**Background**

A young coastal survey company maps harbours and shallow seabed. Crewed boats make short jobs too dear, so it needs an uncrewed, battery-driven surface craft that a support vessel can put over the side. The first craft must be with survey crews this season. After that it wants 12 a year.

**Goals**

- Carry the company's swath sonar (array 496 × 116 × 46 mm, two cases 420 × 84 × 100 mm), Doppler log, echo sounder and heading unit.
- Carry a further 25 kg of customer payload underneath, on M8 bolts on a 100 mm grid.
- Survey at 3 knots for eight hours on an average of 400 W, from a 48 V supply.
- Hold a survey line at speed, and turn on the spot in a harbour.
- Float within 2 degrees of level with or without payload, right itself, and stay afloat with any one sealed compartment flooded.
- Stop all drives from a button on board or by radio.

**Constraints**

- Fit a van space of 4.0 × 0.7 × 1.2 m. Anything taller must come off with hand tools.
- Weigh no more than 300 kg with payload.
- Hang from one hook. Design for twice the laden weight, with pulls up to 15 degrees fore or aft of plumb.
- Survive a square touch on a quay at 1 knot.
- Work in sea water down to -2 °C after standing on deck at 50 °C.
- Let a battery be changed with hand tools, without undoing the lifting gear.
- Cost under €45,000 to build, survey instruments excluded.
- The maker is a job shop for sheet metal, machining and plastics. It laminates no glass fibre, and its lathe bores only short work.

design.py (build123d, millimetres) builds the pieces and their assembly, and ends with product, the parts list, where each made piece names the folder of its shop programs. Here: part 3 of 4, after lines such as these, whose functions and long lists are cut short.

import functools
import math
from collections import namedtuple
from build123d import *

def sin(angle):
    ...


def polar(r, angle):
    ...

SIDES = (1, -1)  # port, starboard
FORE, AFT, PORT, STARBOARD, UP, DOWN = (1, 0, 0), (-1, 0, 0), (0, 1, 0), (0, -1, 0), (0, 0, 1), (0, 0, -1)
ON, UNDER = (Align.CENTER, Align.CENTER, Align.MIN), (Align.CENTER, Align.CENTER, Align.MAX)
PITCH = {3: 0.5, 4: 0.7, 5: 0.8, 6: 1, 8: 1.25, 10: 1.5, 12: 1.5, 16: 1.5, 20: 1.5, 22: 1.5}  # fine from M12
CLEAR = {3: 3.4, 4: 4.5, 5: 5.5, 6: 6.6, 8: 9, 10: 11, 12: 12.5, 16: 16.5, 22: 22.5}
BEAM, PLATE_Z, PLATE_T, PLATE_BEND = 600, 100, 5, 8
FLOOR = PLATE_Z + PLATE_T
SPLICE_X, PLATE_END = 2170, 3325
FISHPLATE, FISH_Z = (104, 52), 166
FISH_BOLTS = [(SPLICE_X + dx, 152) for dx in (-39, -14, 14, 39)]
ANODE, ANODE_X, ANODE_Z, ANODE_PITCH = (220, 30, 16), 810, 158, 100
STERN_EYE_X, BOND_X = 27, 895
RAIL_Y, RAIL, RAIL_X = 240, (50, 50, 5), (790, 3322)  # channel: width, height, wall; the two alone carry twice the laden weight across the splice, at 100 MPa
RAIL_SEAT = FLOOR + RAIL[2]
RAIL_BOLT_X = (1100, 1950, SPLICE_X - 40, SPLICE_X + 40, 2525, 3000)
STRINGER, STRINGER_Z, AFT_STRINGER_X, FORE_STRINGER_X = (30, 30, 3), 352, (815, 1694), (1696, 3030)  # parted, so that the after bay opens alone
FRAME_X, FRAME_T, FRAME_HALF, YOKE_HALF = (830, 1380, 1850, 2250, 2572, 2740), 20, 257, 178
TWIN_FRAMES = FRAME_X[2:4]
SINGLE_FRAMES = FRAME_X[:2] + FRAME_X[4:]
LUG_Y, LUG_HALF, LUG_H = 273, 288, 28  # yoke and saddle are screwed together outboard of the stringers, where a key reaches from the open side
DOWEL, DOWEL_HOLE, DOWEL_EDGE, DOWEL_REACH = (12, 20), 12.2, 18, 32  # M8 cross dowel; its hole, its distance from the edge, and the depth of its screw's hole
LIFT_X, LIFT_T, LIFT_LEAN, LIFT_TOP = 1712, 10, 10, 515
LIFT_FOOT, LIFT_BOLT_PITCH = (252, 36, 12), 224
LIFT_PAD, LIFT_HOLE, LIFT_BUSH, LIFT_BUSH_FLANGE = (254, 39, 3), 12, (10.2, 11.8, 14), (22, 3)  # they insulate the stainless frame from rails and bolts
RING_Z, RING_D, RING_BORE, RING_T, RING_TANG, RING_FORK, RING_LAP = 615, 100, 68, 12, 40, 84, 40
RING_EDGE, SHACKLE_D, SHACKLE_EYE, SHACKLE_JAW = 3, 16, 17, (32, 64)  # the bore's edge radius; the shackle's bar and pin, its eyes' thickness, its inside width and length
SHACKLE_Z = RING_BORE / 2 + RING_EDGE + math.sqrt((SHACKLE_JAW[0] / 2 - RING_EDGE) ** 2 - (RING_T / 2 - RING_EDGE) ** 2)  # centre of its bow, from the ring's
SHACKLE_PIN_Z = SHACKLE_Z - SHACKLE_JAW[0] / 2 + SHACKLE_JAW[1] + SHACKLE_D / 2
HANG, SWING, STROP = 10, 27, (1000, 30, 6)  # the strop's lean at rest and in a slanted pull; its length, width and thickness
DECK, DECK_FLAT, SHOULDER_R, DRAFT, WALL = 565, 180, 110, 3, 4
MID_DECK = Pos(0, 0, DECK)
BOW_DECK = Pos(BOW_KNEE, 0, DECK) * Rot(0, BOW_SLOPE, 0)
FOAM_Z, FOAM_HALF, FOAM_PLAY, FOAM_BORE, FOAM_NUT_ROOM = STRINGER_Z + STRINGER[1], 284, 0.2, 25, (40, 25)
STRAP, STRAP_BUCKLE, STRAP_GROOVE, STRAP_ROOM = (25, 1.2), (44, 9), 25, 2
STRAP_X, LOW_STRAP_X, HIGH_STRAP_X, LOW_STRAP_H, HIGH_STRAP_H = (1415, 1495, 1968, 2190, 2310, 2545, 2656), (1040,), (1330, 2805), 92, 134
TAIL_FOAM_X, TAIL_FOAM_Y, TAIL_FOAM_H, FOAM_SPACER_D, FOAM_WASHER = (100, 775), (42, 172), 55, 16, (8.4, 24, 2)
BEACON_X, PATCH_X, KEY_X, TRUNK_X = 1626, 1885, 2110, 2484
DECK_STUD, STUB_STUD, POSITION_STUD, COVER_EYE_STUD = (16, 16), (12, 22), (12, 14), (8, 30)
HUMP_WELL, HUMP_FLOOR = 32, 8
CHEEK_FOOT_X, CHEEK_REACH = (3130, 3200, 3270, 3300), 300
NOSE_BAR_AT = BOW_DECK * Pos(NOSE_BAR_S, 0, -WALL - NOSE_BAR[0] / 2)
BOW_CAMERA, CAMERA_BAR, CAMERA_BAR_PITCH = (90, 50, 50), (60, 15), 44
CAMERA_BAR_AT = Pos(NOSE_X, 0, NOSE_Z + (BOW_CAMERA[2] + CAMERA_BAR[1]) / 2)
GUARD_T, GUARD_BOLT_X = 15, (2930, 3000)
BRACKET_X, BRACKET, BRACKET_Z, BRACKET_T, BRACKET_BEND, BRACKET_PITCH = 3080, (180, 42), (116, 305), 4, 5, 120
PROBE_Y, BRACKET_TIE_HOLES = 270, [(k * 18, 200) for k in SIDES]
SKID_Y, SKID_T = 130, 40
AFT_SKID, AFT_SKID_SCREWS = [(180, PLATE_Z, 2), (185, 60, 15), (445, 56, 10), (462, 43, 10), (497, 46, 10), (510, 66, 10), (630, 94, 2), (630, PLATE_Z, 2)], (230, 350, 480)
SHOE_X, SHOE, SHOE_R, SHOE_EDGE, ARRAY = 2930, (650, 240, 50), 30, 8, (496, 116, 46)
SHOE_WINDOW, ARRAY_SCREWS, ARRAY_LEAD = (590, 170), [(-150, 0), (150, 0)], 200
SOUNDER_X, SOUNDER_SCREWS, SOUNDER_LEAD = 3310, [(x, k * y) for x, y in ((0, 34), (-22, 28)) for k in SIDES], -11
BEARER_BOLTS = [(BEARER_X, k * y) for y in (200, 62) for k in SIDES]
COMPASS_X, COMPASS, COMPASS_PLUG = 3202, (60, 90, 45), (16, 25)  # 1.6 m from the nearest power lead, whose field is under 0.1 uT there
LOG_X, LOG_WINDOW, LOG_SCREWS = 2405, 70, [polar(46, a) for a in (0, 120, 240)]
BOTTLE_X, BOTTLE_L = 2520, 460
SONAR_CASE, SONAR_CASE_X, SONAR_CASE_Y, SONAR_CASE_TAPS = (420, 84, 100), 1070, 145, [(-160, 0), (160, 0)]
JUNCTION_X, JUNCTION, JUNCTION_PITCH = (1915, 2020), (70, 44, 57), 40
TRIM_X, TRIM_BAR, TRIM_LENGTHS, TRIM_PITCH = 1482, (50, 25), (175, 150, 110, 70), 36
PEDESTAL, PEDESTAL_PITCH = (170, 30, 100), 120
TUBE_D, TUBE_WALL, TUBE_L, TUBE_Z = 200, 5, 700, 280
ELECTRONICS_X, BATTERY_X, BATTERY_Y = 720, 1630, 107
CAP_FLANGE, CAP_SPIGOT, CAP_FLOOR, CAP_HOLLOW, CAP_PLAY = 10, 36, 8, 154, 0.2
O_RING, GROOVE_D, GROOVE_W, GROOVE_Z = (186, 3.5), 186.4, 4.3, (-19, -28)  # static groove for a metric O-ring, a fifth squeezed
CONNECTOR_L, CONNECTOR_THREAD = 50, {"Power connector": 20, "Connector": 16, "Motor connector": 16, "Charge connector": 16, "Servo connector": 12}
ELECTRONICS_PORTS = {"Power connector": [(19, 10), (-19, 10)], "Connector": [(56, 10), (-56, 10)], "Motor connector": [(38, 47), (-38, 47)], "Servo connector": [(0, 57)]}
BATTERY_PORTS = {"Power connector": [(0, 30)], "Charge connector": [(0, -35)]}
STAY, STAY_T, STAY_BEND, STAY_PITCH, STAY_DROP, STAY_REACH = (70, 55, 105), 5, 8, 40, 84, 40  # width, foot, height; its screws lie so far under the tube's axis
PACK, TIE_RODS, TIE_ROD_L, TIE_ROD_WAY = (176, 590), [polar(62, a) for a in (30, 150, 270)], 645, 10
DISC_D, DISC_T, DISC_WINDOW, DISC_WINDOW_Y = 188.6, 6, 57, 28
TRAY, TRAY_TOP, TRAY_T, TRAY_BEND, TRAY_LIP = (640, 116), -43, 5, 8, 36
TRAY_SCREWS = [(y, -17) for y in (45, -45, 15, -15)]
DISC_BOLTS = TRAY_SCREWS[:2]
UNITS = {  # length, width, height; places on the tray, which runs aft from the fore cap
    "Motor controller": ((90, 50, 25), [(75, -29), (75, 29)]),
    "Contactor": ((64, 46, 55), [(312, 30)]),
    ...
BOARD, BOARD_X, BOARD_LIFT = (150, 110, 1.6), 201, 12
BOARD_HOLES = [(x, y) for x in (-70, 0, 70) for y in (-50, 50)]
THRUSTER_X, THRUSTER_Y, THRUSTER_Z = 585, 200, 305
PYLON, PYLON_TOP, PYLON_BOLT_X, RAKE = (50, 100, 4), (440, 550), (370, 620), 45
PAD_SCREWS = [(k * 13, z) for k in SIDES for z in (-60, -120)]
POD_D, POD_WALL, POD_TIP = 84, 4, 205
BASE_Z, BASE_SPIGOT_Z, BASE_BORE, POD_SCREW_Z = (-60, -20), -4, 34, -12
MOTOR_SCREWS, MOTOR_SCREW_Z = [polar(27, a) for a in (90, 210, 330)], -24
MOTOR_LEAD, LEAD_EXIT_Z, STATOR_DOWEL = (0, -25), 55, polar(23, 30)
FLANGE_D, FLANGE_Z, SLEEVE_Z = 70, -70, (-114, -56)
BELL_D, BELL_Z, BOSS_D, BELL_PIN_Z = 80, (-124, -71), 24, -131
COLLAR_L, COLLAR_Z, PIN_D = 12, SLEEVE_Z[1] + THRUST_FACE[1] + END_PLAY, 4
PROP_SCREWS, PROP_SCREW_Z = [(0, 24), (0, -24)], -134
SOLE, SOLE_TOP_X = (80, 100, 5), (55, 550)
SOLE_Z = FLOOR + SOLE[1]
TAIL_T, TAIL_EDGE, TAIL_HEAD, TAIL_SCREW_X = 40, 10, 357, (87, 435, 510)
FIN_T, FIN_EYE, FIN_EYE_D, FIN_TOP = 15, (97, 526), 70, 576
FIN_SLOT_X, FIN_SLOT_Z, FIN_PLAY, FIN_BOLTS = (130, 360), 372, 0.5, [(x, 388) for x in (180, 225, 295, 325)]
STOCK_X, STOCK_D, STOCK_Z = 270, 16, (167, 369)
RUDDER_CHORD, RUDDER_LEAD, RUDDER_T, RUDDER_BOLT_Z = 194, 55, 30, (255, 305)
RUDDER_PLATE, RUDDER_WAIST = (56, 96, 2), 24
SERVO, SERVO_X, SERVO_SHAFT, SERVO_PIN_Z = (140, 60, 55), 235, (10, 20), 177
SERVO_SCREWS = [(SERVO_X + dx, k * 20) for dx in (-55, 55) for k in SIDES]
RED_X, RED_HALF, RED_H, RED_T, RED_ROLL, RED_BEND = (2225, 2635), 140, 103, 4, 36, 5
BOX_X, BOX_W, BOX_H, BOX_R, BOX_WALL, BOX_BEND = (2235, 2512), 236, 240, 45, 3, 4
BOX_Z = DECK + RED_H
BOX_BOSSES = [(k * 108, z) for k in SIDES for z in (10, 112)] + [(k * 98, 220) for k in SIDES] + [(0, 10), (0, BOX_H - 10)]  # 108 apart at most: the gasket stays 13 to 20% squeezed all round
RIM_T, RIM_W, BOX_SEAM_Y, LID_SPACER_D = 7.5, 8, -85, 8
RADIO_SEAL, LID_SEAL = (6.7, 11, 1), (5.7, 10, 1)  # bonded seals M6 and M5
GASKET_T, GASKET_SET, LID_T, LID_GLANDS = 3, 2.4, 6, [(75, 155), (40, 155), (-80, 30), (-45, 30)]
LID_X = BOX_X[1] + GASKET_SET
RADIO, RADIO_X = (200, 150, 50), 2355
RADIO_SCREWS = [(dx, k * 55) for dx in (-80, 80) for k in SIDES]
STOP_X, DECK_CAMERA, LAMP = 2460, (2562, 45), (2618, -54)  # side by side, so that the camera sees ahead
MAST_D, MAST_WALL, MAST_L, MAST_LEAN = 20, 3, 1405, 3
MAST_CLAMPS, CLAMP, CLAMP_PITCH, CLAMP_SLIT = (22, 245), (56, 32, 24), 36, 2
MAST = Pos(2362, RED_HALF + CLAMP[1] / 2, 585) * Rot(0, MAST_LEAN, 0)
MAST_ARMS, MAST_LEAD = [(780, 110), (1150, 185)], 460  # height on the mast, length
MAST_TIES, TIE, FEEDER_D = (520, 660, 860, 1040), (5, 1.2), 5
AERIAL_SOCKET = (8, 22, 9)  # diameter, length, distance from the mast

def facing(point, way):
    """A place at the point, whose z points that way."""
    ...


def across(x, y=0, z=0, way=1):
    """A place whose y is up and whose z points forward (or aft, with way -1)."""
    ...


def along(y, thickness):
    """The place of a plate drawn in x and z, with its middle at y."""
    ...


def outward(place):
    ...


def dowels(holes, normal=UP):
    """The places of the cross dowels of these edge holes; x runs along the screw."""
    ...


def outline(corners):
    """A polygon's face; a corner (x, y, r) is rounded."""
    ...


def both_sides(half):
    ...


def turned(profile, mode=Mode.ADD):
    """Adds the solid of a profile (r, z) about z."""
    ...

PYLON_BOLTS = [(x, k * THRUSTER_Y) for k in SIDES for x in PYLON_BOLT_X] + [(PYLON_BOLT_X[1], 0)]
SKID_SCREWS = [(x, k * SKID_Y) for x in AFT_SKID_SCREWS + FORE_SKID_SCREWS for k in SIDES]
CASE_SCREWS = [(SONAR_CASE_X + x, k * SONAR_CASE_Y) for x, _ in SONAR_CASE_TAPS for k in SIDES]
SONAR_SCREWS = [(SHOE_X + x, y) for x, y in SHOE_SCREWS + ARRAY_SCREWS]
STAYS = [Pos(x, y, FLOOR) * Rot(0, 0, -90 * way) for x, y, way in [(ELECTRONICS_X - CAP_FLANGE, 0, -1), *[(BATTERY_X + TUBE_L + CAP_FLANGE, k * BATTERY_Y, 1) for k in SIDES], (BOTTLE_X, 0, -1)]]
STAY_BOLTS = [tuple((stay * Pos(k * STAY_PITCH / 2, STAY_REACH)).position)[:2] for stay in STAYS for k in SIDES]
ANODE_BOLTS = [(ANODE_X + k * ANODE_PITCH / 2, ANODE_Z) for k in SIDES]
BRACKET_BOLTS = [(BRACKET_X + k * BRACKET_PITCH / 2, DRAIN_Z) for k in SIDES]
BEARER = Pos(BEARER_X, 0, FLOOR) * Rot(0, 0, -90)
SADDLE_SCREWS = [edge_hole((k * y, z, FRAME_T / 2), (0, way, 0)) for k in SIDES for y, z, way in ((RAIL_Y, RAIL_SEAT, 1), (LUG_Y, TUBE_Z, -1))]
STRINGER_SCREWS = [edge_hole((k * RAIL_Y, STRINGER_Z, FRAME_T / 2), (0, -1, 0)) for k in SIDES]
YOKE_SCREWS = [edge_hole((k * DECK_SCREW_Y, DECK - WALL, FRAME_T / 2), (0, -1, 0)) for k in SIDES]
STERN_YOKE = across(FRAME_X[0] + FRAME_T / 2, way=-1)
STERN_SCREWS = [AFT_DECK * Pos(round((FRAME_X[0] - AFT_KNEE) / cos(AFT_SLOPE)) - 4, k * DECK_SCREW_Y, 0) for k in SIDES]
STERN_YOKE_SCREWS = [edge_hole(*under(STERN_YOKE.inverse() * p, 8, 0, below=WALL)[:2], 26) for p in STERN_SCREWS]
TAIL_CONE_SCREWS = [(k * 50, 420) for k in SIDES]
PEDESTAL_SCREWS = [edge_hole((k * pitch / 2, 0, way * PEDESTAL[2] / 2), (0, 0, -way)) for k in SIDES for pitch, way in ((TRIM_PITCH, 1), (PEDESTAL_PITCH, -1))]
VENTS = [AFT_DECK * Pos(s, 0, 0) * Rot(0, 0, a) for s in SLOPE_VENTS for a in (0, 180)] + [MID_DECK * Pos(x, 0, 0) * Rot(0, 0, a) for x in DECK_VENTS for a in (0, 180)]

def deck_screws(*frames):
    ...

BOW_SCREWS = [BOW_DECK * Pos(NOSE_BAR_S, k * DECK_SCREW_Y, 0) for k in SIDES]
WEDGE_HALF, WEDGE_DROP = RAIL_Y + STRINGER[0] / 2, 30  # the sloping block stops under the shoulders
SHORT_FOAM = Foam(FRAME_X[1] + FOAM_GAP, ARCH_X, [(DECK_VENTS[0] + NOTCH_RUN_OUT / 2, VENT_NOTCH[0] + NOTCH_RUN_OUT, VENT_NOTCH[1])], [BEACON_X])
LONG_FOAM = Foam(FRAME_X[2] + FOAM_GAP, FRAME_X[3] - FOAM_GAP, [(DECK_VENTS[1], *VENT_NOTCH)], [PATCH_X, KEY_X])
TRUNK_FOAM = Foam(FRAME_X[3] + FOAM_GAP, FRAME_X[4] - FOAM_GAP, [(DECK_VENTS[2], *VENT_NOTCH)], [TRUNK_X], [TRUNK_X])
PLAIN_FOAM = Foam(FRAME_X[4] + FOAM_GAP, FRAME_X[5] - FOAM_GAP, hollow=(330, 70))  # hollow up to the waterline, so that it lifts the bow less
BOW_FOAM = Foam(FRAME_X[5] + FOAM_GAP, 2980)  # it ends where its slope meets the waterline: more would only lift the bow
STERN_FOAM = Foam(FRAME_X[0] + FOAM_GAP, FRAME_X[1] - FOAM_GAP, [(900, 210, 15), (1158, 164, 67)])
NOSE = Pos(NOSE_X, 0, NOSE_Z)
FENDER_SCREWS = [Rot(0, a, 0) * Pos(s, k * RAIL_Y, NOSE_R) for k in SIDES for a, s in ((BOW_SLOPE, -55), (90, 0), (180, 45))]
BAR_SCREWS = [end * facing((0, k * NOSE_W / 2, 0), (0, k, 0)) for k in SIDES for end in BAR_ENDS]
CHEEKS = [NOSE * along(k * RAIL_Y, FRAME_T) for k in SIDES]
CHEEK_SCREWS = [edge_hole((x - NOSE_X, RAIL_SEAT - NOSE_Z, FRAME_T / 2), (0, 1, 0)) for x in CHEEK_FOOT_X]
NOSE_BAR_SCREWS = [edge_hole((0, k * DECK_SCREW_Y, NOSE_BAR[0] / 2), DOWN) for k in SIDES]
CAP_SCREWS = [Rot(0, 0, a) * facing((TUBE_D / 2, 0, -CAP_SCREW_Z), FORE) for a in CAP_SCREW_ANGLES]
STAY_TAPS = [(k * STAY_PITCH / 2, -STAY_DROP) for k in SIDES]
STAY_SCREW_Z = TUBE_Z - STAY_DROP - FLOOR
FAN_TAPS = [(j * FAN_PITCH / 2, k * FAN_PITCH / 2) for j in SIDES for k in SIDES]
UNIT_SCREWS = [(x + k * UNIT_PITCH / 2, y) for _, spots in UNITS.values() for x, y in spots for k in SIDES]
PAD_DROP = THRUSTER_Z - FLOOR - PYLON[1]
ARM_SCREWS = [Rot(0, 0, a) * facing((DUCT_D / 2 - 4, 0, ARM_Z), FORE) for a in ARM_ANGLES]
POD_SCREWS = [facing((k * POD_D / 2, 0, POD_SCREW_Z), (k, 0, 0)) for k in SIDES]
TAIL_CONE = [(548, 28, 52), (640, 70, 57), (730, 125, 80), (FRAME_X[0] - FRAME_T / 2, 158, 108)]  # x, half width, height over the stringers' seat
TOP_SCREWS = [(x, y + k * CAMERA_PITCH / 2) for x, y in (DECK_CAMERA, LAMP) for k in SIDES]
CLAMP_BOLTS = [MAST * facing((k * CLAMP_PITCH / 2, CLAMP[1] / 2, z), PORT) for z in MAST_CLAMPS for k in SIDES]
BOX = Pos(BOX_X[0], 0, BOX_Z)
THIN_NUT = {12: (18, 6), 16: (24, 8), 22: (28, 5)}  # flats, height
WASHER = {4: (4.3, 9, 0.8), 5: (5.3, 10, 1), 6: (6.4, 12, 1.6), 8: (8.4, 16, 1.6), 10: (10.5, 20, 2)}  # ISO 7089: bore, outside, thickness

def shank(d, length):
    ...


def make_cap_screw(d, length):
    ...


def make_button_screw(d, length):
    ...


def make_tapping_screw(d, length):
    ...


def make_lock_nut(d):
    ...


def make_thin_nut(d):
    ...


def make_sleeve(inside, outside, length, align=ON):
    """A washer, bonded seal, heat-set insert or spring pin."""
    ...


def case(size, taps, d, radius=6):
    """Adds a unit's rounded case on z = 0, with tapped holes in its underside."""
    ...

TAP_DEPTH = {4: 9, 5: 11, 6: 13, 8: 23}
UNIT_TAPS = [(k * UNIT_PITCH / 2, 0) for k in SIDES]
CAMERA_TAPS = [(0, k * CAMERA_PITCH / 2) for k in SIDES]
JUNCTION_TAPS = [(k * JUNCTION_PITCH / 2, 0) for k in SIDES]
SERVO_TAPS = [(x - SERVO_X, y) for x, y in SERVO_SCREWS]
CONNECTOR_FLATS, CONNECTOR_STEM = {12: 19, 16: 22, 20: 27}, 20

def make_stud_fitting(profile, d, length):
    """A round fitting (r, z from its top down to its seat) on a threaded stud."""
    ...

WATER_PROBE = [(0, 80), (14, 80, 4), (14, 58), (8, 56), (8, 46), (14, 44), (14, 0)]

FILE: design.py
def make_water_probe():
    """Four ribs cage its sound path."""
    with BuildPart() as probe:
        add(make_stud_fitting(WATER_PROBE, 12, 14))
        with Locations((0, 0, 51)):
            with PolarLocations(11.5, 4):
                Cylinder(2, 16)
    return probe.part


def make_mast_aerial(length):
    """A rod aerial with a coaxial socket and its plug on the side of its base."""
    with BuildPart() as aerial:
        turned([(0, length), (4, length, 2), (4, length - 30), (2.5, length - 32), (2.5, 22), (7, 18), (7, 0), *shank(6, 29)])
        with Locations(facing((0, 0, AERIAL_SOCKET[2]), FORE)):
            Cylinder(AERIAL_SOCKET[0] / 2, AERIAL_SOCKET[1], align=ON)
    return aerial.part


def make_mast_tie(sides):
    """Round the mast and the feeders on these sides of it."""
    width, ply = TIE
    with BuildSketch() as bundle:
        Circle(MAST_D / 2)
        slant = math.degrees(math.asin((MAST_D - FEEDER_D) / (MAST_D + FEEDER_D)))
        for k in sides:
            add(outline(both_sides([polar(MAST_D / 2, k * slant), (0, k * MAST_D / 2 / sin(slant), FEEDER_D / 2)])))
    with BuildPart() as tie:
        with BuildSketch():
            offset(bundle.sketch, ply)
            with Locations((MAST_D / 2 + 2.5, 0)):
                Rectangle(4, 7)
            add(bundle.sketch, mode=Mode.SUBTRACT)
        extrude(amount=width)
    return tie.part


def make_strap(corners):
    """Webbing that girds a foam block of these corners, with a round turn about each stringer"""
    (width, ply), (side, deep, _) = STRAP, STRINGER
    run = [(WEDGE_HALF, -deep), *corners]
    (y0, z0), (y1, z1) = run[-2:]
    with BuildPart() as strap:
        with BuildSketch():
            offset(outline(both_sides(run)), ply, kind=Kind.INTERSECTION)
            with Locations(Pos((y0 + y1) / 2, (z0 + z1) / 2) * Rot(0, 0, math.degrees(math.atan2(z0 - z1, y0 - y1)))):
                Rectangle(*STRAP_BUCKLE, align=(Align.CENTER, Align.MIN))
            add(outline(both_sides(run)), mode=Mode.SUBTRACT)
            Rectangle(2 * RAIL_Y, 2 * (deep + ply), mode=Mode.SUBTRACT)
            Rectangle(2 * RAIL_Y, ply, align=(Align.CENTER, Align.MAX))
            with Locations(*[(k * RAIL_Y, -deep / 2) for k in SIDES]):
                Rectangle(side + 2 * ply, deep + 2 * ply)
                Rectangle(side, deep, mode=Mode.SUBTRACT)
        extrude(amount=width / 2, both=True)
    return strap.part


def make_patch_aerial():
    with BuildPart() as aerial:
        case((176, 100, 20), [], 0, 24)
        Cylinder(DECK_STUD[0] / 2, DECK_STUD[1], align=UNDER)
    return aerial.part


def make_mast_plug():
    return make_stud_fitting([(0, 5), (MAST_D / 2, 5, 3), (MAST_D / 2, 0)], MAST_D - 2 * MAST_WALL + 0.5, 12)


def make_anode():
    length, height, thick = ANODE
    with BuildPart() as anode:
        extrude(Plane.XZ * outline(both_sides([(length / 2, 0), (length / 2, 3), (length / 2 - 35, thick)])), height / 2, both=True)
        with Locations(*[(k * ANODE_PITCH / 2, 0, thick) for k in SIDES]):
            CounterBoreHole(CLEAR[6] / 2, 7, thick - PLATE_T)
    return anode.part


def make_eye_bolt(d, length):
    """The eye of DIN 580."""
    with BuildPart() as eye:
        turned([(0, 0.8 * d), (0.3 * d, 0.8 * d), (1.25 * d, 0.36 * d), (1.25 * d, 0), *shank(d, length)])
        with Locations(Location((0, 0, 2.25 * d), (90, 0, 0))):
            Torus(1.75 * d, d / 2)
    return eye.part

SHACKLE_LEG = (SHACKLE_JAW[0] + SHACKLE_D) / 2
SHACKLE_PIN_L = 2 * SHACKLE_LEG + SHACKLE_EYE


def make_shackle():
    """Its bow passes through the ring, whose centre is the origin."""
    with BuildPart() as shackle:
        with BuildLine(Plane.YZ) as bar:
            Line((SHACKLE_LEG, SHACKLE_PIN_Z), (SHACKLE_LEG, SHACKLE_Z))
            CenterArc((0, SHACKLE_Z), SHACKLE_LEG, 0, -180)
            Line((-SHACKLE_LEG, SHACKLE_Z), (-SHACKLE_LEG, SHACKLE_PIN_Z))
        with BuildSketch(Plane(origin=(0, SHACKLE_LEG, SHACKLE_PIN_Z))):
            Circle(SHACKLE_D / 2)
        sweep(path=bar.wire())
        with Locations(*[facing((0, k * SHACKLE_LEG, SHACKLE_PIN_Z), PORT) for k in SIDES]):
            Cylinder(SHACKLE_D, SHACKLE_EYE)
            Cylinder(SHACKLE_D / 2, SHACKLE_EYE, mode=Mode.SUBTRACT)
    return shackle.part


def make_shackle_pin():
    with BuildPart() as pin:
        turned([(0, 4), (12, 4), (12, 0), *shank(SHACKLE_D, SHACKLE_PIN_L)])
        with Locations(facing((0, 0, 12), FORE)):
            Cylinder(11, 7)
            Cylinder(3, 7, mode=Mode.SUBTRACT)
    return pin.part


def make_strop():
    """The crane's sling, from the shackle's pin, on which its eye bears across the whole width."""
    length, width, ply = STROP
    pin = SHACKLE_D / 2
    top = length - pin
    with BuildPart() as strop:
        with BuildSketch(Plane.XZ):
            Circle(pin + ply)
            add(outline(both_sides([(pin + ply, 0), (18 + ply, 85, 200), (ply, 230, 200), (ply, top - 460, 200), (20 + ply, top - 30, 40), (20 + ply, top + ply, 24)])))
            Circle(pin, mode=Mode.SUBTRACT)
            add(outline(both_sides([(pin, 0), (18, 85, 194), (0, 230)])), mode=Mode.SUBTRACT)
            add(outline(both_sides([(0, top - 460), (20, top - 30, 34), (20, top, 18)])), mode=Mode.SUBTRACT)
        extrude(amount=width / 2, both=True)
    return strop.part


# ---------------------------------------------------------------- places

FLIP = Rot(180, 0, 0)
THRUSTERS = [across(THRUSTER_X, k * THRUSTER_Y, THRUSTER_Z) for k in SIDES]
NOSE_CONES = [THRUSTERS[0] * Rot(0, 0, 180), THRUSTERS[1]]  # each with its cable inboard
TUBES = [(ELECTRONICS_X, 0), (BATTERY_X, BATTERY_Y), (BATTERY_X, -BATTERY_Y)]
CAPS = [across(x + end, y, TUBE_Z, way) for x, y in TUBES for end, way in ((0, -1), (TUBE_L, 1))]  # after and fore cap of each tube
TRAY_CAP, PACK_CAPS, BLANK_CAPS = CAPS[1], CAPS[2::2], CAPS[:1] + CAPS[3::2]
TRAY_AT = Pos(ELECTRONICS_X + TUBE_L - CAP_FLOOR, 0, TUBE_Z + TRAY_TOP) * Rot(0, 0, 180)
TRAY_DISC = TRAY_CAP * Pos(0, 0, -CAP_FLOOR - TRAY[0] - DISC_T)
LID = across(LID_X, 0, BOX_Z)


def each(parents, *places):
    return [parent * place for parent in parents for place in places]


def behind(screws, grip):
    """Where the nuts of these screws stand."""
    return each(screws, Pos(0, 0, -grip) * FLIP)


def from_below(spots, z=PLATE_Z):
    return [Pos(x, y, z) * FLIP for x, y in spots]


def on_rails(stations):
    return [(x, k * RAIL_Y) for x in stations for k in SIDES]


def on_sides(spots, y):
    return [Plane(origin=(x, k * y, z), x_dir=(-k, 0, 0), z_dir=(0, k, 0)).location for k in SIDES for x, z in spots]


def in_ports(name):
    """The places of a kind of connector in the caps."""
    return [cap * Pos(x, y, CAP_FLANGE) for caps, ports in (([TRAY_CAP], ELECTRONICS_PORTS), (PACK_CAPS, BATTERY_PORTS)) for cap in caps for x, y in ports.get(name, ())]


DECK_FITTINGS = [Pos(x, 0, DECK) for x in (BEACON_X, PATCH_X, KEY_X)]
BOX_CONNECTOR = from_below([(TRUNK_X, 0)], BOX_Z)
GLANDS = [LID * Pos(y, z, LID_T) for y, z in LID_GLANDS]
MAST_AERIALS = [MAST * Plane(origin=(-MAST_D / 2, 0, z), x_dir=DOWN, z_dir=AFT).location for z, _ in MAST_ARMS]
STROP_LINE = Pos(LIFT_X, 0, RING_Z) * Rot(0, -HANG, 0)
LIFT_BOLTS = on_rails([LIFT_X + k * LIFT_BOLT_PITCH / 2 for k in SIDES])
TAIL_FOAM_SCREWS = SKID_SCREWS[:2 * len(AFT_SKID_SCREWS)]
STRAPS = {"Foam strap": STRAP_X, "Low strap": LOW_STRAP_X, "High strap": HIGH_STRAP_X}
TRIM_Z = RAIL_SEAT + PEDESTAL[2]
FOAMS = {"Stern foam": STERN_FOAM, "Short foam": SHORT_FOAM, "Long foam": LONG_FOAM, "Trunk foam": TRUNK_FOAM, "Plain foam": PLAIN_FOAM, "Bow foam": BOW_FOAM}

AT = {
    "Aft plate": [Pos()], "Fore plate": [Pos()], "Aft cover": [Pos()], "Fore cover": [Pos()], "Tail cone": [Pos()],
    "Fishplate": on_sides([(SPLICE_X, FISH_Z)], BEAM / 2),
    "Anode": on_sides([(ANODE_X, ANODE_Z)], BEAM / 2),
    "Rail": [Pos(0, k * RAIL_Y, FLOOR) for k in SIDES],
    **{name: [Pos(0, k * RAIL_Y, STRINGER_Z) for k in SIDES] for name in ("Aft stringer", "Fore stringer")},
    "Single saddle": [across(x - FRAME_T / 2) for x in SINGLE_FRAMES],
    "Twin saddle": [across(x - FRAME_T / 2) for x in TWIN_FRAMES],
    "Stern yoke": [STERN_YOKE],
    "Single yoke": [across(x - FRAME_T / 2) for x in SINGLE_FRAMES[1:]],
    "Twin yoke": [across(x - FRAME_T / 2) for x in TWIN_FRAMES],
    "Lifting frame": [Pos(LIFT_X, 0, RING_Z) * Rot(0, k * LIFT_LEAN, 0) * across(-LIFT_T / 2, 0, -RING_Z) for k in SIDES],
    "Lifting pad": [Pos(LIFT_X, k * RAIL_Y, RAIL_SEAT) for k in SIDES],
    "Lifting foot": [Pos(LIFT_X, k * RAIL_Y, RAIL_SEAT + LIFT_PAD[2]) for k in SIDES],
    "Lifting bush": [Pos(x, y, RAIL_SEAT + LIFT_PAD[2] + LIFT_FOOT[2]) for x, y in LIFT_BOLTS],
    "Lifting ring": [Pos(LIFT_X, 0, RING_Z) * along(0, RING_T)],
    "Shackle": [STROP_LINE],
    "Shackle pin": [STROP_LINE * facing((0, SHACKLE_PIN_L / 2, SHACKLE_PIN_Z), PORT)],
    "Strop": [STROP_LINE * Pos(0, 0, SHACKLE_PIN_Z)],
    "Stern eye": [Pos(STERN_EYE_X, 0, FLOOR)],
    "Trim pedestal": [Pos(TRIM_X, k * RAIL_Y, RAIL_SEAT + PEDESTAL[2] / 2) for k in SIDES],
    **{f"Trim weight {letter}": [Pos(TRIM_X, k * RAIL_Y, TRIM_Z + (n + 0.5) * TRIM_BAR[1]) for k in SIDES] for n, letter in enumerate("ABCD")},
    "Aft skid": [along(k * SKID_Y, SKID_T) for k in SIDES],
    "Fore skid": [along(k * SKID_Y, SKID_T) for k in SIDES],
    "Sonar shoe": from_below([(SHOE_X, 0)]),
    "Sonar array": from_below([(SHOE_X, 0)]),
    "Echo sounder": from_below([(SOUNDER_X, 0)]),
    "Sounder bearer": [BEARER],
    "Compass": [Pos(COMPASS_X, 0, FLOOR)],
    "Doppler log": [Pos(LOG_X, 0, FLOOR)],
    "Junction bottle": [across(BOTTLE_X, 0, TUBE_Z)],
    "Sonar transceiver": [Pos(SONAR_CASE_X, SONAR_CASE_Y, FLOOR)],
    "Sonar processor": [Pos(SONAR_CASE_X, -SONAR_CASE_Y, FLOOR)],
    "Junction box": from_below([(x, -RAIL_Y) for x in JUNCTION_X], STRINGER_Z),
    "Charging socket": from_below([(JUNCTION_X[0], RAIL_Y)], STRINGER_Z),
    "Side guard": [along(k * (WEDGE_HALF + GUARD_T / 2), GUARD_T) for k in SIDES],
    "Probe bracket": [Pos(BRACKET_X, k * (BEAM / 2 - PLATE_T), 0) * Rot(0, 0, 90 + 90 * k) for k in SIDES],
    "Water probe": [Pos(BRACKET_X, -PROBE_Y, BRACKET_Z[1])],
    "Bow cover": [BOW_DECK],
    "Vent well": VENTS,
    "Aerial fairing": [Pos(FRAME_X[1], 0, DECK)],
    "Stub aerial": [Pos(FRAME_X[1], 0, DECK + HUMP_FLOOR)],
    "Position aerial": [Pos(FRAME_X[5], 0, DECK)],
    "Beacon": DECK_FITTINGS[:1], "Patch aerial": DECK_FITTINGS[1:2], "Key switch": DECK_FITTINGS[2:],
    **{name: [Pos(foam.start, 0, FOAM_Z)] for name, foam in FOAMS.items()},
    **{name: [across(x, 0, FOAM_Z) for x in stations] for name, stations in STRAPS.items()},
    "Tail foam": each([Pos(0, 0, FLOOR + TAIL_FOAM_H / 2)], Pos(), FLIP),
    "Foam spacer": [Pos(x, y, FLOOR) for x, y in TAIL_FOAM_SCREWS],
    "Foam washer": [Pos(x, y, FLOOR + TAIL_FOAM_H) for x, y in TAIL_FOAM_SCREWS],
    "Nose fender": [NOSE], "Nose cheek": CHEEKS, "Nose bar": [NOSE_BAR_AT], "Camera bar": [CAMERA_BAR_AT],
    "Bow camera": behind([CAMERA_BAR_AT], CAMERA_BAR[1] / 2),
    # housings
    "Housing tube": [across(x, y, TUBE_Z) for x, y in TUBES],
    "Clamp liner": [across(x - FRAME_T / 2, y, TUBE_Z) for frames, y in ((FRAME_X[:2], 0), (TWIN_FRAMES, BATTERY_Y), (TWIN_FRAMES, -BATTERY_Y), (FRAME_X[4:], 0)) for x in frames],
    "Electronics cap": [TRAY_CAP], "Battery cap": PACK_CAPS, "Blank cap": BLANK_CAPS, "Housing stay": STAYS,
    "O-ring": each(CAPS, *[Pos(0, 0, z) for z in GROOVE_Z]),
    **{name: in_ports(name) + BOX_CONNECTOR * (name == "Connector") for name in CONNECTOR_THREAD},
    "Vacuum port": each(BLANK_CAPS, Pos(0, 0, CAP_FLANGE)),
    "Battery pack": each(PACK_CAPS, Pos(0, 0, -CAP_SPIGOT)),
    "Tie rod": each(PACK_CAPS, *[Pos(x, y, 1) for x, y in TIE_RODS]),
    "Support disc": [TRAY_DISC] + each(PACK_CAPS, Pos(0, 0, -CAP_SPIGOT - PACK[1] - DISC_T)),
    "Tray": [TRAY_AT],
    "Fan": [TRAY_DISC * Pos(0, DISC_WINDOW_Y, 0) * FLIP],
    **{name: [TRAY_AT * Pos(x, y, 0) for x, y in spots] for name, (_, spots) in UNITS.items()},
    "Power board": [TRAY_AT * Pos(BOARD_X, 0, BOARD_LIFT)],
    "Standoff": [TRAY_AT * Pos(BOARD_X + x, y, 0) for x, y in BOARD_HOLES],
    # thrusters
    **{name: THRUSTERS for name in ("Duct", "Stator base", "Bearing tube", "Stator", "Magnet ring", "Rotor bell", "Propeller shaft")},
    "Nose cone": NOSE_CONES,
    "Motor grommet": each(NOSE_CONES, facing((POD_D / 2, 0, LEAD_EXIT_Z), FORE)),
    "Port propeller": THRUSTERS[:1], "Starboard propeller": THRUSTERS[1:],
    "Thrust collar": each(THRUSTERS, Pos(0, 0, COLLAR_Z)),
    "Shaft bush": each(THRUSTERS, Pos(0, 0, SLEEVE_Z[1]), Pos(0, 0, SLEEVE_Z[0]) * FLIP),
    "Shaft pin": each(THRUSTERS, facing((BOSS_D / 2, 0, BELL_PIN_Z), FORE), facing((0, BOSS_D / 2, COLLAR_Z + COLLAR_L / 2), PORT)),
    "Stator pin": each(THRUSTERS, Pos(*STATOR_DOWEL, BASE_Z[0] - 1)),
    "Pad insert": each(THRUSTERS, *[facing((x, -PAD_DROP, z), (0, -1, 0)) for x, z in PAD_SCREWS]),
    "Pylon": [Pos(0, k * THRUSTER_Y, FLOOR) for k in SIDES],
    # tail
    "Tail sole": [Pos(0, 0, FLOOR)], "Tail frame": [along(0, TAIL_T)], "Fin": [along(0, FIN_T)],
    **{name: [Pos(STOCK_X, 0, 0)] for name in ("Rudder", "Rudder stock", "Servo shaft")},
    "Rudder plate": on_sides([(STOCK_X, sum(RUDDER_BOLT_Z) / 2)], RUDDER_WAIST / 2),
    "Servo case": [Pos(SERVO_X, 0, FLOOR + SOLE[2])],
    "Stock bush": [Pos(STOCK_X, 0, SOLE_Z), Pos(STOCK_X, 0, TAIL_HEAD) * FLIP],
    "Stock pin": [facing((STOCK_X, STOCK_D / 2, SERVO_PIN_Z), PORT)],
    "Insert": [facing((TAIL_CONE[-1][0], y, z), FORE) for y, z in TAIL_CONE_SCREWS],
    # deck unit
    "Red base": [MID_DECK], "Deck box": [BOX], "Box lid": [LID], "Mast": [MAST], "Gland": GLANDS,
    "Box gasket": [across(BOX_X[1], 0, BOX_Z)],
    "Box back": [across(BOX_X[0], 0, BOX_Z)],
    "Box rim": [across(BOX_X[1] - RIM_T, 0, BOX_Z)],
    "Mast bracket": [MAST * Plane(origin=(0, -CLAMP[1] / 2, MAST_CLAMPS[1]), x_dir=FORE, z_dir=STARBOARD).location],
    "Lid seal": [LID * Pos(y, z, LID_T) for y, z in BOX_BOSSES],
    "Lid spacer": [facing((BOX_X[1], y, BOX_Z + z), FORE) for y, z in BOX_BOSSES],
    "Radio": [Pos(RADIO_X, 0, BOX_Z + BOX_WALL + RADIO_SEAL[2])],
    "Radio seal": [Pos(RADIO_X + x, y, BOX_Z + BOX_WALL) for x, y in RADIO_SCREWS],
    "Trunk grommet": [Pos(TRUNK_X, 0, DECK)],
    "Twin tie": [MAST * Pos(0, 0, z) for z in MAST_TIES[:2]],
    "Mast tie": [MAST * Pos(0, 0, z) for z in MAST_TIES[2:]],
    "Stop button": [Pos(STOP_X, 0, BOX_Z + BOX_H)],
    "Deck camera": [Pos(*DECK_CAMERA, BOX_Z)],
    "Deck lamp": [Pos(*LAMP, BOX_Z)],
    "Mast clamp": [MAST * Pos(0, 0, z) for z in MAST_CLAMPS],
    "Mast plug": [MAST * Pos(0, 0, MAST_L)],
    "Short aerial": MAST_AERIALS[:1], "Long aerial": MAST_AERIALS[1:],
}
AT["Stop button nut"] = behind(AT["Stop button"], BOX_WALL)
DOWELLED = [  # piece, its copies, the dowels in each
    ("Single saddle", (1, 2, 3, 4), dowels(SADDLE_SCREWS)), ("Twin saddle", (1, 2), dowels(SADDLE_SCREWS)), ("Trim pedestal", (1, 2), dowels(PEDESTAL_SCREWS, PORT)),
    ("Stern yoke", (1,), dowels(STRINGER_SCREWS + STERN_YOKE_SCREWS)), ("Single yoke", (1, 2, 3), dowels(STRINGER_SCREWS + YOKE_SCREWS)),
    ("Twin yoke", (1, 2), dowels(STRINGER_SCREWS + YOKE_SCREWS)), ("Nose bar", (1,), dowels(NOSE_BAR_SCREWS, FORE)), ("Nose cheek", (1, 2), dowels(CHEEK_SCREWS)),
]
DOWEL_HOSTS, AT["Cross dowel"] = zip(*[((name, n), AT[name][n - 1] * place) for name, numbers, places in DOWELLED for n in numbers for place in places])

WASHERS = {  # under heads and nuts that bear on plastics: diameter, places
    "Cover washer": (8, STERN_SCREWS + deck_screws(*FRAME_X[1:3], FRAME_X[5]) + BOW_SCREWS),
    "Guard washer": (5, on_sides([(x, STRINGER_Z + STRINGER[1] / 2) for x in GUARD_BOLT_X], WEDGE_HALF + GUARD_T)),
    "Fender washer": (6, each([NOSE], *FENDER_SCREWS)),
    "Bar washer": (6, BAR_SCREWS),
    "Bow camera washer": (6, [CAMERA_BAR_AT * Pos(x, y, CAMERA_BAR[1] / 2) for x, y in CAMERA_TAPS]),
    "Yoke washer": (8, [Pos(x, k * LUG_Y, TUBE_Z + LUG_H) for x in FRAME_X for k in SIDES]),
    "Lifting washer": (10, each(AT["Lifting bush"], Pos(0, 0, LIFT_BUSH_FLANGE[1]))),
    "Fin washer": (8, on_sides(FIN_BOLTS, TAIL_T / 2)),
    "Clamp washer": (6, CLAMP_BOLTS),
    "Motor washer": (5, each(THRUSTERS, *[Pos(x, y, MOTOR_SCREW_Z) for x, y in MOTOR_SCREWS])),
    "Propeller washer": (4, each(THRUSTERS, *from_below(PROP_SCREWS, PROP_SCREW_Z))),
    "Tail cone washer": (5, each(AT["Insert"], Pos(0, 0, FRAME_T))),
    "Rod washer": (6, each(AT["Support disc"][1:], *from_below(TIE_RODS, 0))),
}
AT.update({name: places for name, (_, places) in WASHERS.items()})


def on_washers(name):
    d, places = WASHERS[name]
    return each(places, Pos(0, 0, WASHER[d][2]))


AT["Cover eye"] = on_washers("Cover washer")[:2]

# All are A4 stainless. Threads in metal get medium thread locker, which also keeps sea water from the aluminium.
# Screws that carry the frame or come out in service go into cross dowels; only skids, shoe, the fender's seats, nose bars and tail frame are tapped, 2 d deep or more.
SCREWS = {  # standard, diameter, length, places
    "Rail bolt": ("ISO7380", 8, 25, from_below(on_rails(RAIL_BOLT_X) + BEARER_BOLTS)),
    "Bonding bolt": ("ISO4762", 8, 25, from_below(on_rails([BOND_X]))),
    "Pylon bolt": ("ISO7380", 8, 25, from_below(PYLON_BOLTS)),
    "Frame screw": ("ISO7380", 8, 35, from_below(on_rails([*FRAME_X, *[TRIM_X + k * PEDESTAL_PITCH / 2 for k in SIDES]]))),
    "Cheek screw": ("ISO7380", 8, 35, from_below(on_rails(CHEEK_FOOT_X))),
    "Lifting bolt": ("ISO4762", 10, 45, from_below(LIFT_BOLTS)),
    "Flange bolt": ("ISO7380", 6, 20, on_sides(FISH_BOLTS + ANODE_BOLTS, BEAM / 2 + PLATE_T)),
    "Bracket bolt": ("ISO7380", 6, 20, on_sides(BRACKET_BOLTS, BEAM / 2)),
    "Case screw": ("ISO7380", 8, 20, from_below(CASE_SCREWS)),
    "Floor screw": ("ISO4762", 8, 25, [Pos(x, y, FLOOR) for x, y in SKID_SCREWS[len(TAIL_FOAM_SCREWS):] + SONAR_SCREWS]),
    "Skid screw": ("ISO4762", 8, 80, each(AT["Foam washer"], Pos(0, 0, FOAM_WASHER[2]))),
    "Instrument screw": ("ISO7380", 6, 16, from_below([(LOG_X + x, y) for x, y in LOG_SCREWS] + [(COMPASS_X + x, y) for x, y in CAMERA_TAPS])),
    "Sounder screw": ("ISO7380", 6, 20, [Pos(SOUNDER_X + x, y, RAIL_SEAT) for x, y in SOUNDER_SCREWS]),
    "Yoke screw": ("ISO4762", 8, 55, on_washers("Yoke washer")),
    "Stringer screw": ("ISO4762", 8, 30, [Pos(x, y, STRINGER_Z + STRINGER[2]) for x, y in on_rails(FRAME_X)]),
    "Trim screw": ("ISO4762", 8, 130, [Pos(x, y, TRIM_Z + len(TRIM_LENGTHS) * TRIM_BAR[1]) for x, y in on_rails([TRIM_X + k * TRIM_PITCH / 2 for k in SIDES])]),
    "Junction screw": ("ISO4762", 5, 12, each(AT["Junction box"] + AT["Charging socket"], *from_below(JUNCTION_TAPS, -STRINGER[2]))),
    "Guard bolt": ("ISO7380", 5, 30, on_washers("Guard washer")),
    "Cover screw": ("ISO7380", 8, 30, on_washers("Cover washer")[2:]),
    "Base screw": ("ISO7380", 8, 35, each(deck_screws(*FRAME_X[3:5]), Pos(0, 0, RED_T))),
    "Fender screw": ("ISO7380", 6, 25, on_washers("Fender washer")),
    "Bar screw": ("ISO7380", 6, 35, on_washers("Bar washer")),
    "Bow camera screw": ("ISO4762", 6, 25, on_washers("Bow camera washer")),
    "Cap screw": ("ISO7380", 5, 12, each(CAPS, *CAP_SCREWS)),
    "Stay screw": ("ISO4762", 6, 16, each(STAYS, *[facing((x, STAY_T, STAY_SCREW_Z), PORT) for x, _ in STAY_TAPS])),
    "Stay bolt": ("ISO7380", 6, 20, from_below(STAY_BOLTS)),
    "Tray screw": ("ISO4762", 5, 14, each([TRAY_CAP], *from_below(TRAY_SCREWS, -CAP_FLOOR - TRAY_T))),
    "Disc bolt": ("ISO7380", 5, 20, each([TRAY_DISC], *from_below(DISC_BOLTS, 0))),
    "Fan screw": ("ISO7380", 4, 12, [TRAY_DISC * Pos(x, DISC_WINDOW_Y + y, DISC_T) for x, y in FAN_TAPS]),
    "Unit screw": ("ISO7380", 4, 12, each([TRAY_AT], *from_below(UNIT_SCREWS, -TRAY_T))),
    "Standoff screw": ("ISO4762", 3, 10, behind(AT["Standoff"], TRAY_T)),
    "Board screw": ("ISO4762", 3, 6, each(AT["Standoff"], Pos(0, 0, BOARD_LIFT + BOARD[2]))),
    "Motor screw": ("ISO4762", 5, 45, on_washers("Motor washer")),
    "Propeller screw": ("ISO4762", 4, 16, on_washers("Propeller washer")),
    "Arm screw": ("TAPPING", 4.2, 22, each(THRUSTERS, *ARM_SCREWS)),
    "Cone screw": ("TAPPING", 4.2, 16, each(THRUSTERS, *POD_SCREWS)),
    "Pad screw": ("ISO4762", 6, 16, each(AT["Pad insert"], Pos(0, 0, PYLON[2]))),
    "Servo screw": ("ISO7380", 6, 20, from_below(SERVO_SCREWS)),
    "Tail screw": ("ISO4762", 8, 30, from_below([(x, 0) for x in TAIL_SCREW_X], SOLE_Z - SOLE[2])),
    "Fin bolt": ("ISO7380", 8, 55, on_washers("Fin washer")[4:]),
    "Rudder bolt": ("ISO7380", 5, 35, [facing((STOCK_X, -RUDDER_WAIST / 2 - RUDDER_PLATE[2], z), STARBOARD) for z in RUDDER_BOLT_Z]),
    "Tail cone screw": ("ISO7380", 5, 30, on_washers("Tail cone washer")),
    "Lid screw": ("ISO7380", 5, 20, each(AT["Lid seal"], Pos(0, 0, LID_SEAL[2]))),
    "Radio screw": ("ISO7380", 6, 16, from_below([(RADIO_X + x, y) for x, y in RADIO_SCREWS], BOX_Z - RED_T)),
    "Top screw": ("ISO7380", 6, 14, from_below(TOP_SCREWS, BOX_Z - RED_T)),
    "Clamp bolt": ("ISO4762", 6, 50, on_washers("Clamp washer")),
}
AT.update({name: screw[3] for name, screw in SCREWS.items()})
NUTS = {  # standard, diameter, places
    "Rail nut": ("ISO7040", 8, behind(AT["Rail bolt"] + AT["Bonding bolt"], PLATE_T + RAIL[2])),
    "Pylon nut": ("ISO7040", 8, behind(AT["Pylon bolt"][:4], PLATE_T + PYLON[2]) + behind(AT["Pylon bolt"][4:], PLATE_T + SOLE[2])),
    "Lifting nut": ("ISO7040", 10, on_washers("Lifting washer")),
    "Eye nut": ("ISO7040", 10, behind(AT["Stern eye"], PLATE_T)),
    "Flange nut": ("ISO7040", 6, behind(AT["Flange bolt"], 2 * PLATE_T)),
    "Bracket nut": ("ISO7040", 6, behind(AT["Bracket bolt"], PLATE_T + BRACKET_T)),
    "Guard nut": ("ISO7040", 5, behind(AT["Guard washer"], GUARD_T + STRINGER[2])),
    "Disc nut": ("ISO7040", 5, behind(AT["Disc bolt"], DISC_T + TRAY_T)),
    "Rod nut": ("ISO7040", 6, on_washers("Rod washer")),
    "Stay nut": ("ISO7040", 6, behind(AT["Stay bolt"], PLATE_T + STAY_T)),
    "Clamp nut": ("ISO7040", 6, behind(CLAMP_BOLTS[:2], CLAMP[1] + RED_T) + behind(CLAMP_BOLTS[2:], CLAMP[1] + BOX_WALL)),
    "Fin nut": ("ISO7040", 8, on_washers("Fin washer")[:4]),
    "Rudder nut": ("ISO7040", 5, behind(AT["Rudder bolt"], RUDDER_WAIST + 2 * RUDDER_PLATE[2])),
    "Aerial nut": ("ISO7040", 6, behind(MAST_AERIALS, MAST_D)),
    "Panel nut": ("ISO4035", 16, behind(DECK_FITTINGS, WALL) + behind(BOX_CONNECTOR, BOX_WALL) + behind(GLANDS, LID_T)),
    "Deck nut": ("ISO4035", 12, each(behind(AT["Aerial fairing"] + AT["Position aerial"], WALL), Rot(0, 0, 30))),
    "Probe nut": ("ISO4035", 12, behind(AT["Water probe"], BRACKET_T)),
}
AT.update({name: nut[2] for name, nut in NUTS.items()})


def placed(name, piece):
    return [place * piece for place in AT[name]]


def fasteners(name):
    if name in WASHERS:
        return placed(name, make_sleeve(*WASHER[WASHERS[name][0]]))
    standard, *size, _ = {**SCREWS, **NUTS}[name]
    make = {"ISO4762": make_cap_screw, "ISO7380": make_button_screw, "TAPPING": make_tapping_screw, "ISO7040": make_lock_nut, "ISO4035": make_thin_nut}[standard]
    return placed(name, make(*size))


# ---------------------------------------------------------------- pieces

PALE, GREY, YELLOW, BLACK = "#c9c3ae", "#9a9c96", "#d9a321", "#17191b"
SHEET, BAR, SECTION, STAINLESS = "aluminium 5052-H32", "aluminium 6061-T6", "aluminium 6063-T6", "stainless steel 316"

MADE = {  # material and finish: pieces
    (SHEET, f"{PALE} paint"): ["Aft plate", "Fore plate"],
    (SHEET, f"{BLACK} paint"): ["Fishplate", "Housing stay", "Deck box", "Box back", "Box rim", "Mast bracket", "Box lid"],
    (SHEET, f"{GREY} paint"): ["Probe bracket"],
    (SHEET, "#b3121f paint"): ["Red base"],
    (SHEET, "aluminium"): ["Tray"],
    (SECTION, "#151b20 anodised"): ["Rail", "Sounder bearer", "Aft stringer", "Fore stringer"],
    (SECTION, f"{PALE} paint"): ["Pylon", "Tail sole"],
    (BAR, "#151b20 anodised"): ["Housing tube", "Battery cap", "Electronics cap", "Blank cap", "Mast"],
    (STAINLESS, "stainless steel"): ["Lifting frame", "Lifting foot", "Lifting ring", "Bearing tube", "Rotor bell", "Propeller shaft", "Thrust collar", "Rudder stock", "Rudder plate"],
    ("mild steel S235", "#b9b47c paint"): [f"Trim weight {letter}" for letter in "ABCD"],
    ("HDPE", f"{BLACK} plastic"): ["Single saddle", "Twin saddle", "Stern yoke", "Single yoke", "Twin yoke", "Trim pedestal", "Aft skid", "Fore skid", "Tail frame", "Nose bar", "Camera bar"],
    ("HDPE", f"{YELLOW} plastic"): ["Fin"],
    ("HDPE", "#d2b264 plastic"): ["Sonar shoe"],
    ("HDPE", "#6f6c48 plastic"): ["Side guard"],
    ("HDPE", f"{GREY} plastic"): ["Nose cheek"],
    ("ABS", f"{BLACK} plastic"): ["Nose fender"],
    ("ASA", "#b4b0a2 plastic"): ["Aft cover", "Fore cover"],
    ("ASA", "#4f8587 plastic"): ["Bow cover"],
    ("PETG", f"{BLACK} plastic"): ["Tail cone"],
    ("PETG", f"{BLACK} paint"): ["Duct"],
    ("ASA", f"{BLACK} plastic"): ["Aerial fairing"],
    ("PA12", f"{BLACK} plastic"): ["Vent well", "Stator base", "Nose cone", "Port propeller", "Starboard propeller", "Mast clamp"],
    ("PA12", f"{PALE} plastic"): ["Rudder"],
    ("foam", "#1d2426 foam"): [*FOAMS, "Tail foam"],
    ("phenolic laminate", "#6b4a2b plastic"): ["Shaft bush"],
    ("silicone", "#d8d8d0 rubber"): ["Box gasket"],
    ("acetal (POM)", "white plastic"): ["Support disc", "Lifting pad"],
    ("FR4", "green"): ["Power board"],
}


def stud(d, length):
    return [{"male": True, "d": d, "pitch": PITCH[d], "from": [0, 0, 0], "to": [0, 0, -length]}]


def taps(d, spots, depth=None):
    return [{"male": False, "d": d, "pitch": PITCH[d], "from": [x, y, 0], "to": [x, y, depth or TAP_DEPTH[d]]} for x, y in spots]


def unit(name, material, finish, grams, threads=()):
    return {"bought": name, "material": material, "finish": finish, "grams": grams, **({"threads": threads} if threads else {})}


MOTOR = "frameless outer-rotor brushless motor 74 x 40, potted for sea water, 48 V 900 W, 3 N m at 2500 rpm"
SERVO_NAME = "sealed rotary servo actuator 48 V 30 W, 150:1 gearbox, absolute encoder, 10 N m, IP68"
DARK = f"{BLACK} plastic"
CONTACTS = {  # contacts and keying, grams
    "Power connector": ("2 x 50 A and 4 signal contacts", 140),
    "Connector": ("16 contacts for Ethernet and 5 A, keying A", 85),
    "Motor connector": ("3 x 40 A, keying B", 85),
    "Charge connector": ("2 x 20 A and 2 signal contacts, keying C", 85),
    "Servo connector": ("4 x 5 A", 50),
}
BOUGHT = {
    "Stator": unit(MOTOR, "epoxy-potted steel and copper", DARK, 560),
    "Magnet ring": unit(MOTOR, "epoxy-coated magnets", "dark grey paint", 310),
    "Servo case": unit(SERVO_NAME, "aluminium", "aluminium", 950, taps(6, SERVO_TAPS)),
    "Servo shaft": unit(SERVO_NAME, STAINLESS, "stainless steel", 25),
    "Stock bush": unit("flanged polymer plain bearing 16 x 18 x 12, water lubricated", "acetal (POM)", "#d8d2a8 plastic", 1.3),
    "Shaft pin": unit("spring pin ISO 8752 4 x 24, stainless", STAINLESS, "stainless steel", 1.5),
    "Stock pin": unit("spring pin ISO 8752 4 x 16, stainless", STAINLESS, "stainless steel", 1),
    "Stator pin": unit("spring pin ISO 8752 3 x 16, stainless", STAINLESS, "stainless steel", 0.6),
    "Battery pack": unit("lithium-ion battery pack 48 V 2 kWh with protection board (BMS), enable input, separate charge port, leak probe, thermistors and 40 A fuse", "cells in an ABS V0 case", "#2456a6 plastic", 10500),
    "Motor controller": unit("sensorless brushless motor controller 60 V 40 A, CAN", "aluminium", "#8a1c1c paint", 190, taps(4, UNIT_TAPS)),
    "Contactor": unit("sealed DC contactor 100 A, coil 12 V 2 W", "PBT-GF30 V0", DARK, 190, taps(4, UNIT_TAPS)),
    "Main fuse": unit("bolt-down MIDI fuse 60 A 58 V in its holder, M5 studs", "PBT-GF30 V0", DARK, 45, taps(4, UNIT_TAPS)),
    "Ideal diode": unit("dual ideal-diode module 60 V, 2 x 50 A", "aluminium", "aluminium", 110, taps(4, UNIT_TAPS)),
    "Fan": unit("fan 60 x 25, 12 V 2 W, with tapped frame", "PBT-GF30 V0", DARK, 70, taps(4, FAN_TAPS)),
    "Converter": unit("isolated DC-DC converter 48 V to 24, 12 and 5 V, 150 W", "aluminium", "aluminium", 170, taps(4, UNIT_TAPS)),
    "Autopilot": unit("autopilot 5 V 3 W with inertial unit, leak, pressure and temperature sensors", "aluminium", "#d8641c paint", 90, taps(4, UNIT_TAPS)),
    "Network switch": unit("five-port Ethernet switch 12 V 2 W", "aluminium", "dark grey paint", 80, taps(4, UNIT_TAPS)),
    "Computer": unit("fanless mission computer 12 V 15 W", "aluminium", "dark grey paint", 450, taps(4, UNIT_TAPS)),
    "Radio": unit("radio modem for 2.4 GHz and 868 MHz, an aerial socket for each, with position receiver and stop relay, 24 V 12 W", "aluminium", "aluminium", 1200, taps(6, RADIO_SCREWS)),
    **{name: unit(f"wet-mate bulkhead connector M{CONNECTOR_THREAD[name]} x 1.5 with face seal and plug, {contacts}", "stainless steel 316 and neoprene", DARK, grams, stud(CONNECTOR_THREAD[name], CONNECTOR_STEM))
       for name, (contacts, grams) in CONTACTS.items()},
    "Vacuum port": unit("vacuum test and relief valve M16 x 1.5 with face seal and cap", STAINLESS, "stainless steel", 55, stud(16, 20)),
    "Gland": unit("cable gland M16 x 1.5, long thread, cable 4 to 9 mm, IP68", "PA6", DARK, 8, stud(16, 15)),
    "Sonar array": unit("swath sonar transducer array", "polyurethane", DARK, 4500, taps(8, ARRAY_SCREWS)),
    "Sonar transceiver": unit("swath sonar transceiver in a sealed case, 24 V 20 W", "aluminium", "#141c26 paint", 4750, taps(8, SONAR_CASE_TAPS)),
    "Sonar processor": unit("swath sonar processor in a sealed case, 24 V 20 W", "aluminium", "#141c26 paint", 4750, taps(8, SONAR_CASE_TAPS)),
    "Junction bottle": unit("shallow-water junction bottle with fused 24 and 12 V outlets, Ethernet switch and six-port serial server, 24 V 6 W", "PVC", "#141c26 plastic", 4200, taps(6, STAY_TAPS)),
    "Doppler log": unit("Doppler velocity log 24 V 4 W", "acetal (POM)", DARK, 2400, taps(6, LOG_SCREWS)),
    "Compass": unit("subsea attitude and heading unit with fluxgate compass, 0.5 degrees, serial, 24 V 1 W", "acetal (POM)", DARK, 400, taps(6, CAMERA_TAPS)),
    "Echo sounder": unit("echo sounder 200 kHz with temperature probe, 24 V 3 W", "polyurethane", DARK, 950, taps(6, SOUNDER_SCREWS)),
    "Water probe": unit("sound velocity probe 12 V", "acetal (POM)", "white plastic", 90, stud(12, 14)),
    "Bow camera": unit("underwater camera 12 V 3 W", "aluminium", DARK, 420, taps(6, CAMERA_TAPS)),
    "Deck camera": unit("marine panoramic camera 12 V 5 W, IP68", "ASA", DARK, 700, taps(6, CAMERA_TAPS)),
    "Deck lamp": unit("marine LED lamp 24 V 6 W, IP68", "aluminium", "#a89468 paint", 480, taps(6, CAMERA_TAPS)),
    "Junction box": unit("potted subsea junction box with four keyed 16-contact wet-mate plugs, wired through", "polyurethane", f"{GREY} plastic", 220, taps(5, JUNCTION_TAPS)),
    "Charging socket": unit("potted subsea charging receptacle, two circuits of 20 A, with sealing cap", "polyurethane", f"{GREY} plastic", 260, taps(5, JUNCTION_TAPS)),
    "Beacon": unit("LED strobe beacon 24 V 2 W, IP68", "PC", "#2a9a98 plastic", 170, stud(*DECK_STUD)),
    "Patch aerial": unit("flat satellite data terminal 24 V 4 W, through-deck mount", "ASA", "#4a4a3a plastic", 330, stud(*DECK_STUD)),
    "Key switch": unit("magnetic key switch with its key, two sealed reed contacts 1 A", "acetal (POM)", DARK, 20, stud(*DECK_STUD)),
    "Stub aerial": unit("ship-traffic receiver with stub aerial, through-deck mount", "ASA", DARK, 70, stud(*STUB_STUD)),
    "Position aerial": unit("marine GNSS aerial, through-deck mount, sealed coaxial socket", "ASA", DARK, 450, stud(*POSITION_STUD)),
    "Short aerial": unit("rod aerial 2.4 GHz, stud mount, sealed coaxial socket", STAINLESS, DARK, 25, stud(6, 29)),
    "Long aerial": unit("rod aerial 868 MHz, stud mount, sealed coaxial socket", STAINLESS, DARK, 35, stud(6, 29)),
    "Stop button": unit("latching emergency stop button 22 mm, stainless, 1 NC, IP69K", STAINLESS, "stainless steel", 110, stud(22, 35)),
    "Stop button nut": unit("panel nut M22 x 1.5", STAINLESS, "stainless steel", 12, taps(22, [(0, 0)], THIN_NUT[22][1])),
    "Mast plug": unit("rubber tube plug 20 x 3", "rubber EPDM", "black rubber", 3),
    "Anode": unit("bolt-on zinc anode 220 x 30", "zinc", "#a8925a paint", 620),
    "Stern eye": unit("eye bolt DIN580 M10, 230 kg, stainless A4", STAINLESS, "stainless steel", 93, stud(10, 17)),
    "Cover eye": unit("long-shank eye bolt M8 x 30, stainless A4", STAINLESS, "stainless steel", 55, stud(*COVER_EYE_STUD)),
    "Cross dowel": unit("cross dowel nut M8, 12 x 20, stainless A4", STAINLESS, "stainless steel", 13, [{"male": False, "d": 8, "pitch": PITCH[8], "from": [-DOWEL[0] / 2, 0, 0], "to": [DOWEL[0] / 2, 0, 0]}]),
    "Strop": unit("polyester webbing sling 30 mm x 1 m, 1 t", "fabric", "#2c2640 fabric", 300),
    "Shackle": unit("D shackle 16 mm, 1.5 t, stainless A4", STAINLESS, "stainless steel", 340, [{"male": False, "d": SHACKLE_D, "pitch": 2, "from": [0, SHACKLE_EYE - SHACKLE_PIN_L / 2, SHACKLE_PIN_Z], "to": [0, -SHACKLE_PIN_L / 2, SHACKLE_PIN_Z]}]),
    "Shackle pin": unit("screw pin of the D shackle 16 mm, stainless A4", STAINLESS, "stainless steel", 135, [{"male": True, "d": SHACKLE_D, "pitch": 2, "from": [0, 0, SHACKLE_EYE - SHACKLE_PIN_L], "to": [0, 0, -SHACKLE_PIN_L]}]),
    **{name: unit("polyester lashing strap 25 mm x 2 m with stainless cam buckle, 250 daN", "fabric", f"{BLACK} fabric", 70) for name in STRAPS},
    "Lifting bush": unit("flanged insulating sleeve M10, glass-epoxy G10", "FR4", "#8a9a5a plastic", 2.5),
    "Foam spacer": unit("spacer 8.4 x 16 x 55, acetal", "acetal (POM)", DARK, 11),
    "Foam washer": unit("large washer 8.4 x 24 x 2 to ISO 7093, stainless A4", STAINLESS, "stainless steel", 6),
    "Standoff": unit("brass board pillar M3 x 12, tapped through", "brass", "brass", 2, taps(3, [(0, 0)], BOARD_LIFT)),
    "O-ring": {"bought": f"ORING {O_RING[0]}x{O_RING[1]}", "material": "rubber NBR"},
    "Radio seal": unit("bonded seal M6, stainless with NBR lip", STAINLESS, "stainless steel", 0.4),
    "Lid seal": unit("bonded seal M5, stainless with NBR lip", STAINLESS, "stainless steel", 0.3),
    "Clamp liner": unit("self-adhesive EPDM strip 20 x 3, 40 Shore A, cut to length", "rubber EPDM", "black rubber", 44),
    "Trunk grommet": unit("split rubber grommet, cable 8, hole 25", "rubber EPDM", "black rubber", 5),
    **{name: unit("cable tie 5 x 140, weatherproof", "PA6", DARK, 0.7) for name in ("Mast tie", "Twin tie")},
    "Motor grommet": unit("rubber grommet, cable 8, hole 12", "rubber EPDM", "black rubber", 0.8),
    "Lid spacer": unit("compression limiter 5.3 x 8 x 2.4", STAINLESS, "stainless steel", 0.6),
}
STANDARD = {
    "Tie rod": f"ROD M6x{TIE_ROD_L}",
    "Pad insert": "INSERT M6x12",  # the inserts lie in sea water, and are stainless like their screws
    "Insert": "INSERT M5x10",
    **{name: f"ISO7089 M{d}" for name, (d, _) in WASHERS.items()},
    **{name: f"{standard} {'M' * (standard != 'TAPPING')}{d}x{length}" for name, (standard, d, length, _) in SCREWS.items()},
    **{name: f"{standard} M{d}" + f"x{PITCH[d]}" * (d > 10) for name, (standard, d, _) in NUTS.items()},
}


# ---------------------------------------------------------------- order of assembly

def copies(name, numbers=None):
    return [f"{name}-{n}" for n in numbers or range(1, len(AT[name]) + 1)]


def share(n, count):
    """The numbers of the n-th set of so many copies."""
    return range((n - 1) * count + 1, n * count + 1)


def put(name, way=UP, travel=600, numbers=None):
    return [{"put": copies(name, numbers), "from": way, "travel": travel}]


def fit(name, numbers=None, travel=30):
    """Steps that bring copies in along their own axes."""
    ways = {}
    for n in numbers or range(1, len(AT[name]) + 1):
        ways.setdefault(outward(AT[name][n - 1]), []).append(n)
    travel = SCREWS[name][2] + 2 if name in SCREWS else 18 if name in NUTS and travel == 30 else travel
    return [step for way, some in ways.items() for step in put(name, way, travel, some)]


def group(name, steps, way=UP, travel=600):
    return [{"group": name, "steps": steps}, {"put": [f"@{name}"], "from": way, "travel": travel}]


def lined(name, number, n):
    return put(name, numbers=[number]) + [{"put": copies("Clamp liner", share(n, 2)), "in_place": "wound"}]


def sealed_cap(name, number, n):
    return put(name, numbers=[number]) + [{"put": copies("O-ring", share(n, 2)), "from": tuple(-v for v in outward(CAPS[n - 1])), "travel": 40}]


def dowelled(name, n):
    return put(name, numbers=[n]) + fit("Cross dowel", [k for k, host in enumerate(DOWEL_HOSTS, 1) if host == (name, n)])


def frames(*names):
    return [step for name in names for n in range(1, len(AT[name]) + 1) for step in group(f"{name.lower()} {n}", dowelled(name, n))]


def stayed(n, way):
    return put("Housing stay", way, 30, [n]) + fit("Stay screw", share(n, 2))


def closed(n, cap, way):
    """The n-th tube gets its blank cap and its screws."""
    return group(f"blank cap {n}", sealed_cap("Blank cap", n, cap) + fit("Vacuum port", [n]), way, 60) + fit("Cap screw", share(n, 12))


def electronics_steps():
    tray = sealed_cap("Electronics cap", 1, 2) + [step for name, spots in ELECTRONICS_PORTS.items() for step in fit(name, share(1, len(spots)))] + put("Tray", AFT, 60) + put("Tray screw", AFT, 80)
    tray += group("fan", put("Support disc", numbers=[1]) + fit("Fan") + fit("Fan screw"), AFT, 30) + fit("Disc bolt") + fit("Disc nut")
    tray += [step for name in UNITS for step in put(name, UP, 150)] + fit("Unit screw")
    tray += put("Standoff", UP, 150) + fit("Standoff screw") + put("Power board", UP, 150) + fit("Board screw")
    return group("electronics", lined("Housing tube", 1, 1) + group("tray", tray, FORE, 720) + closed(1, 1, AFT) + stayed(1, AFT))
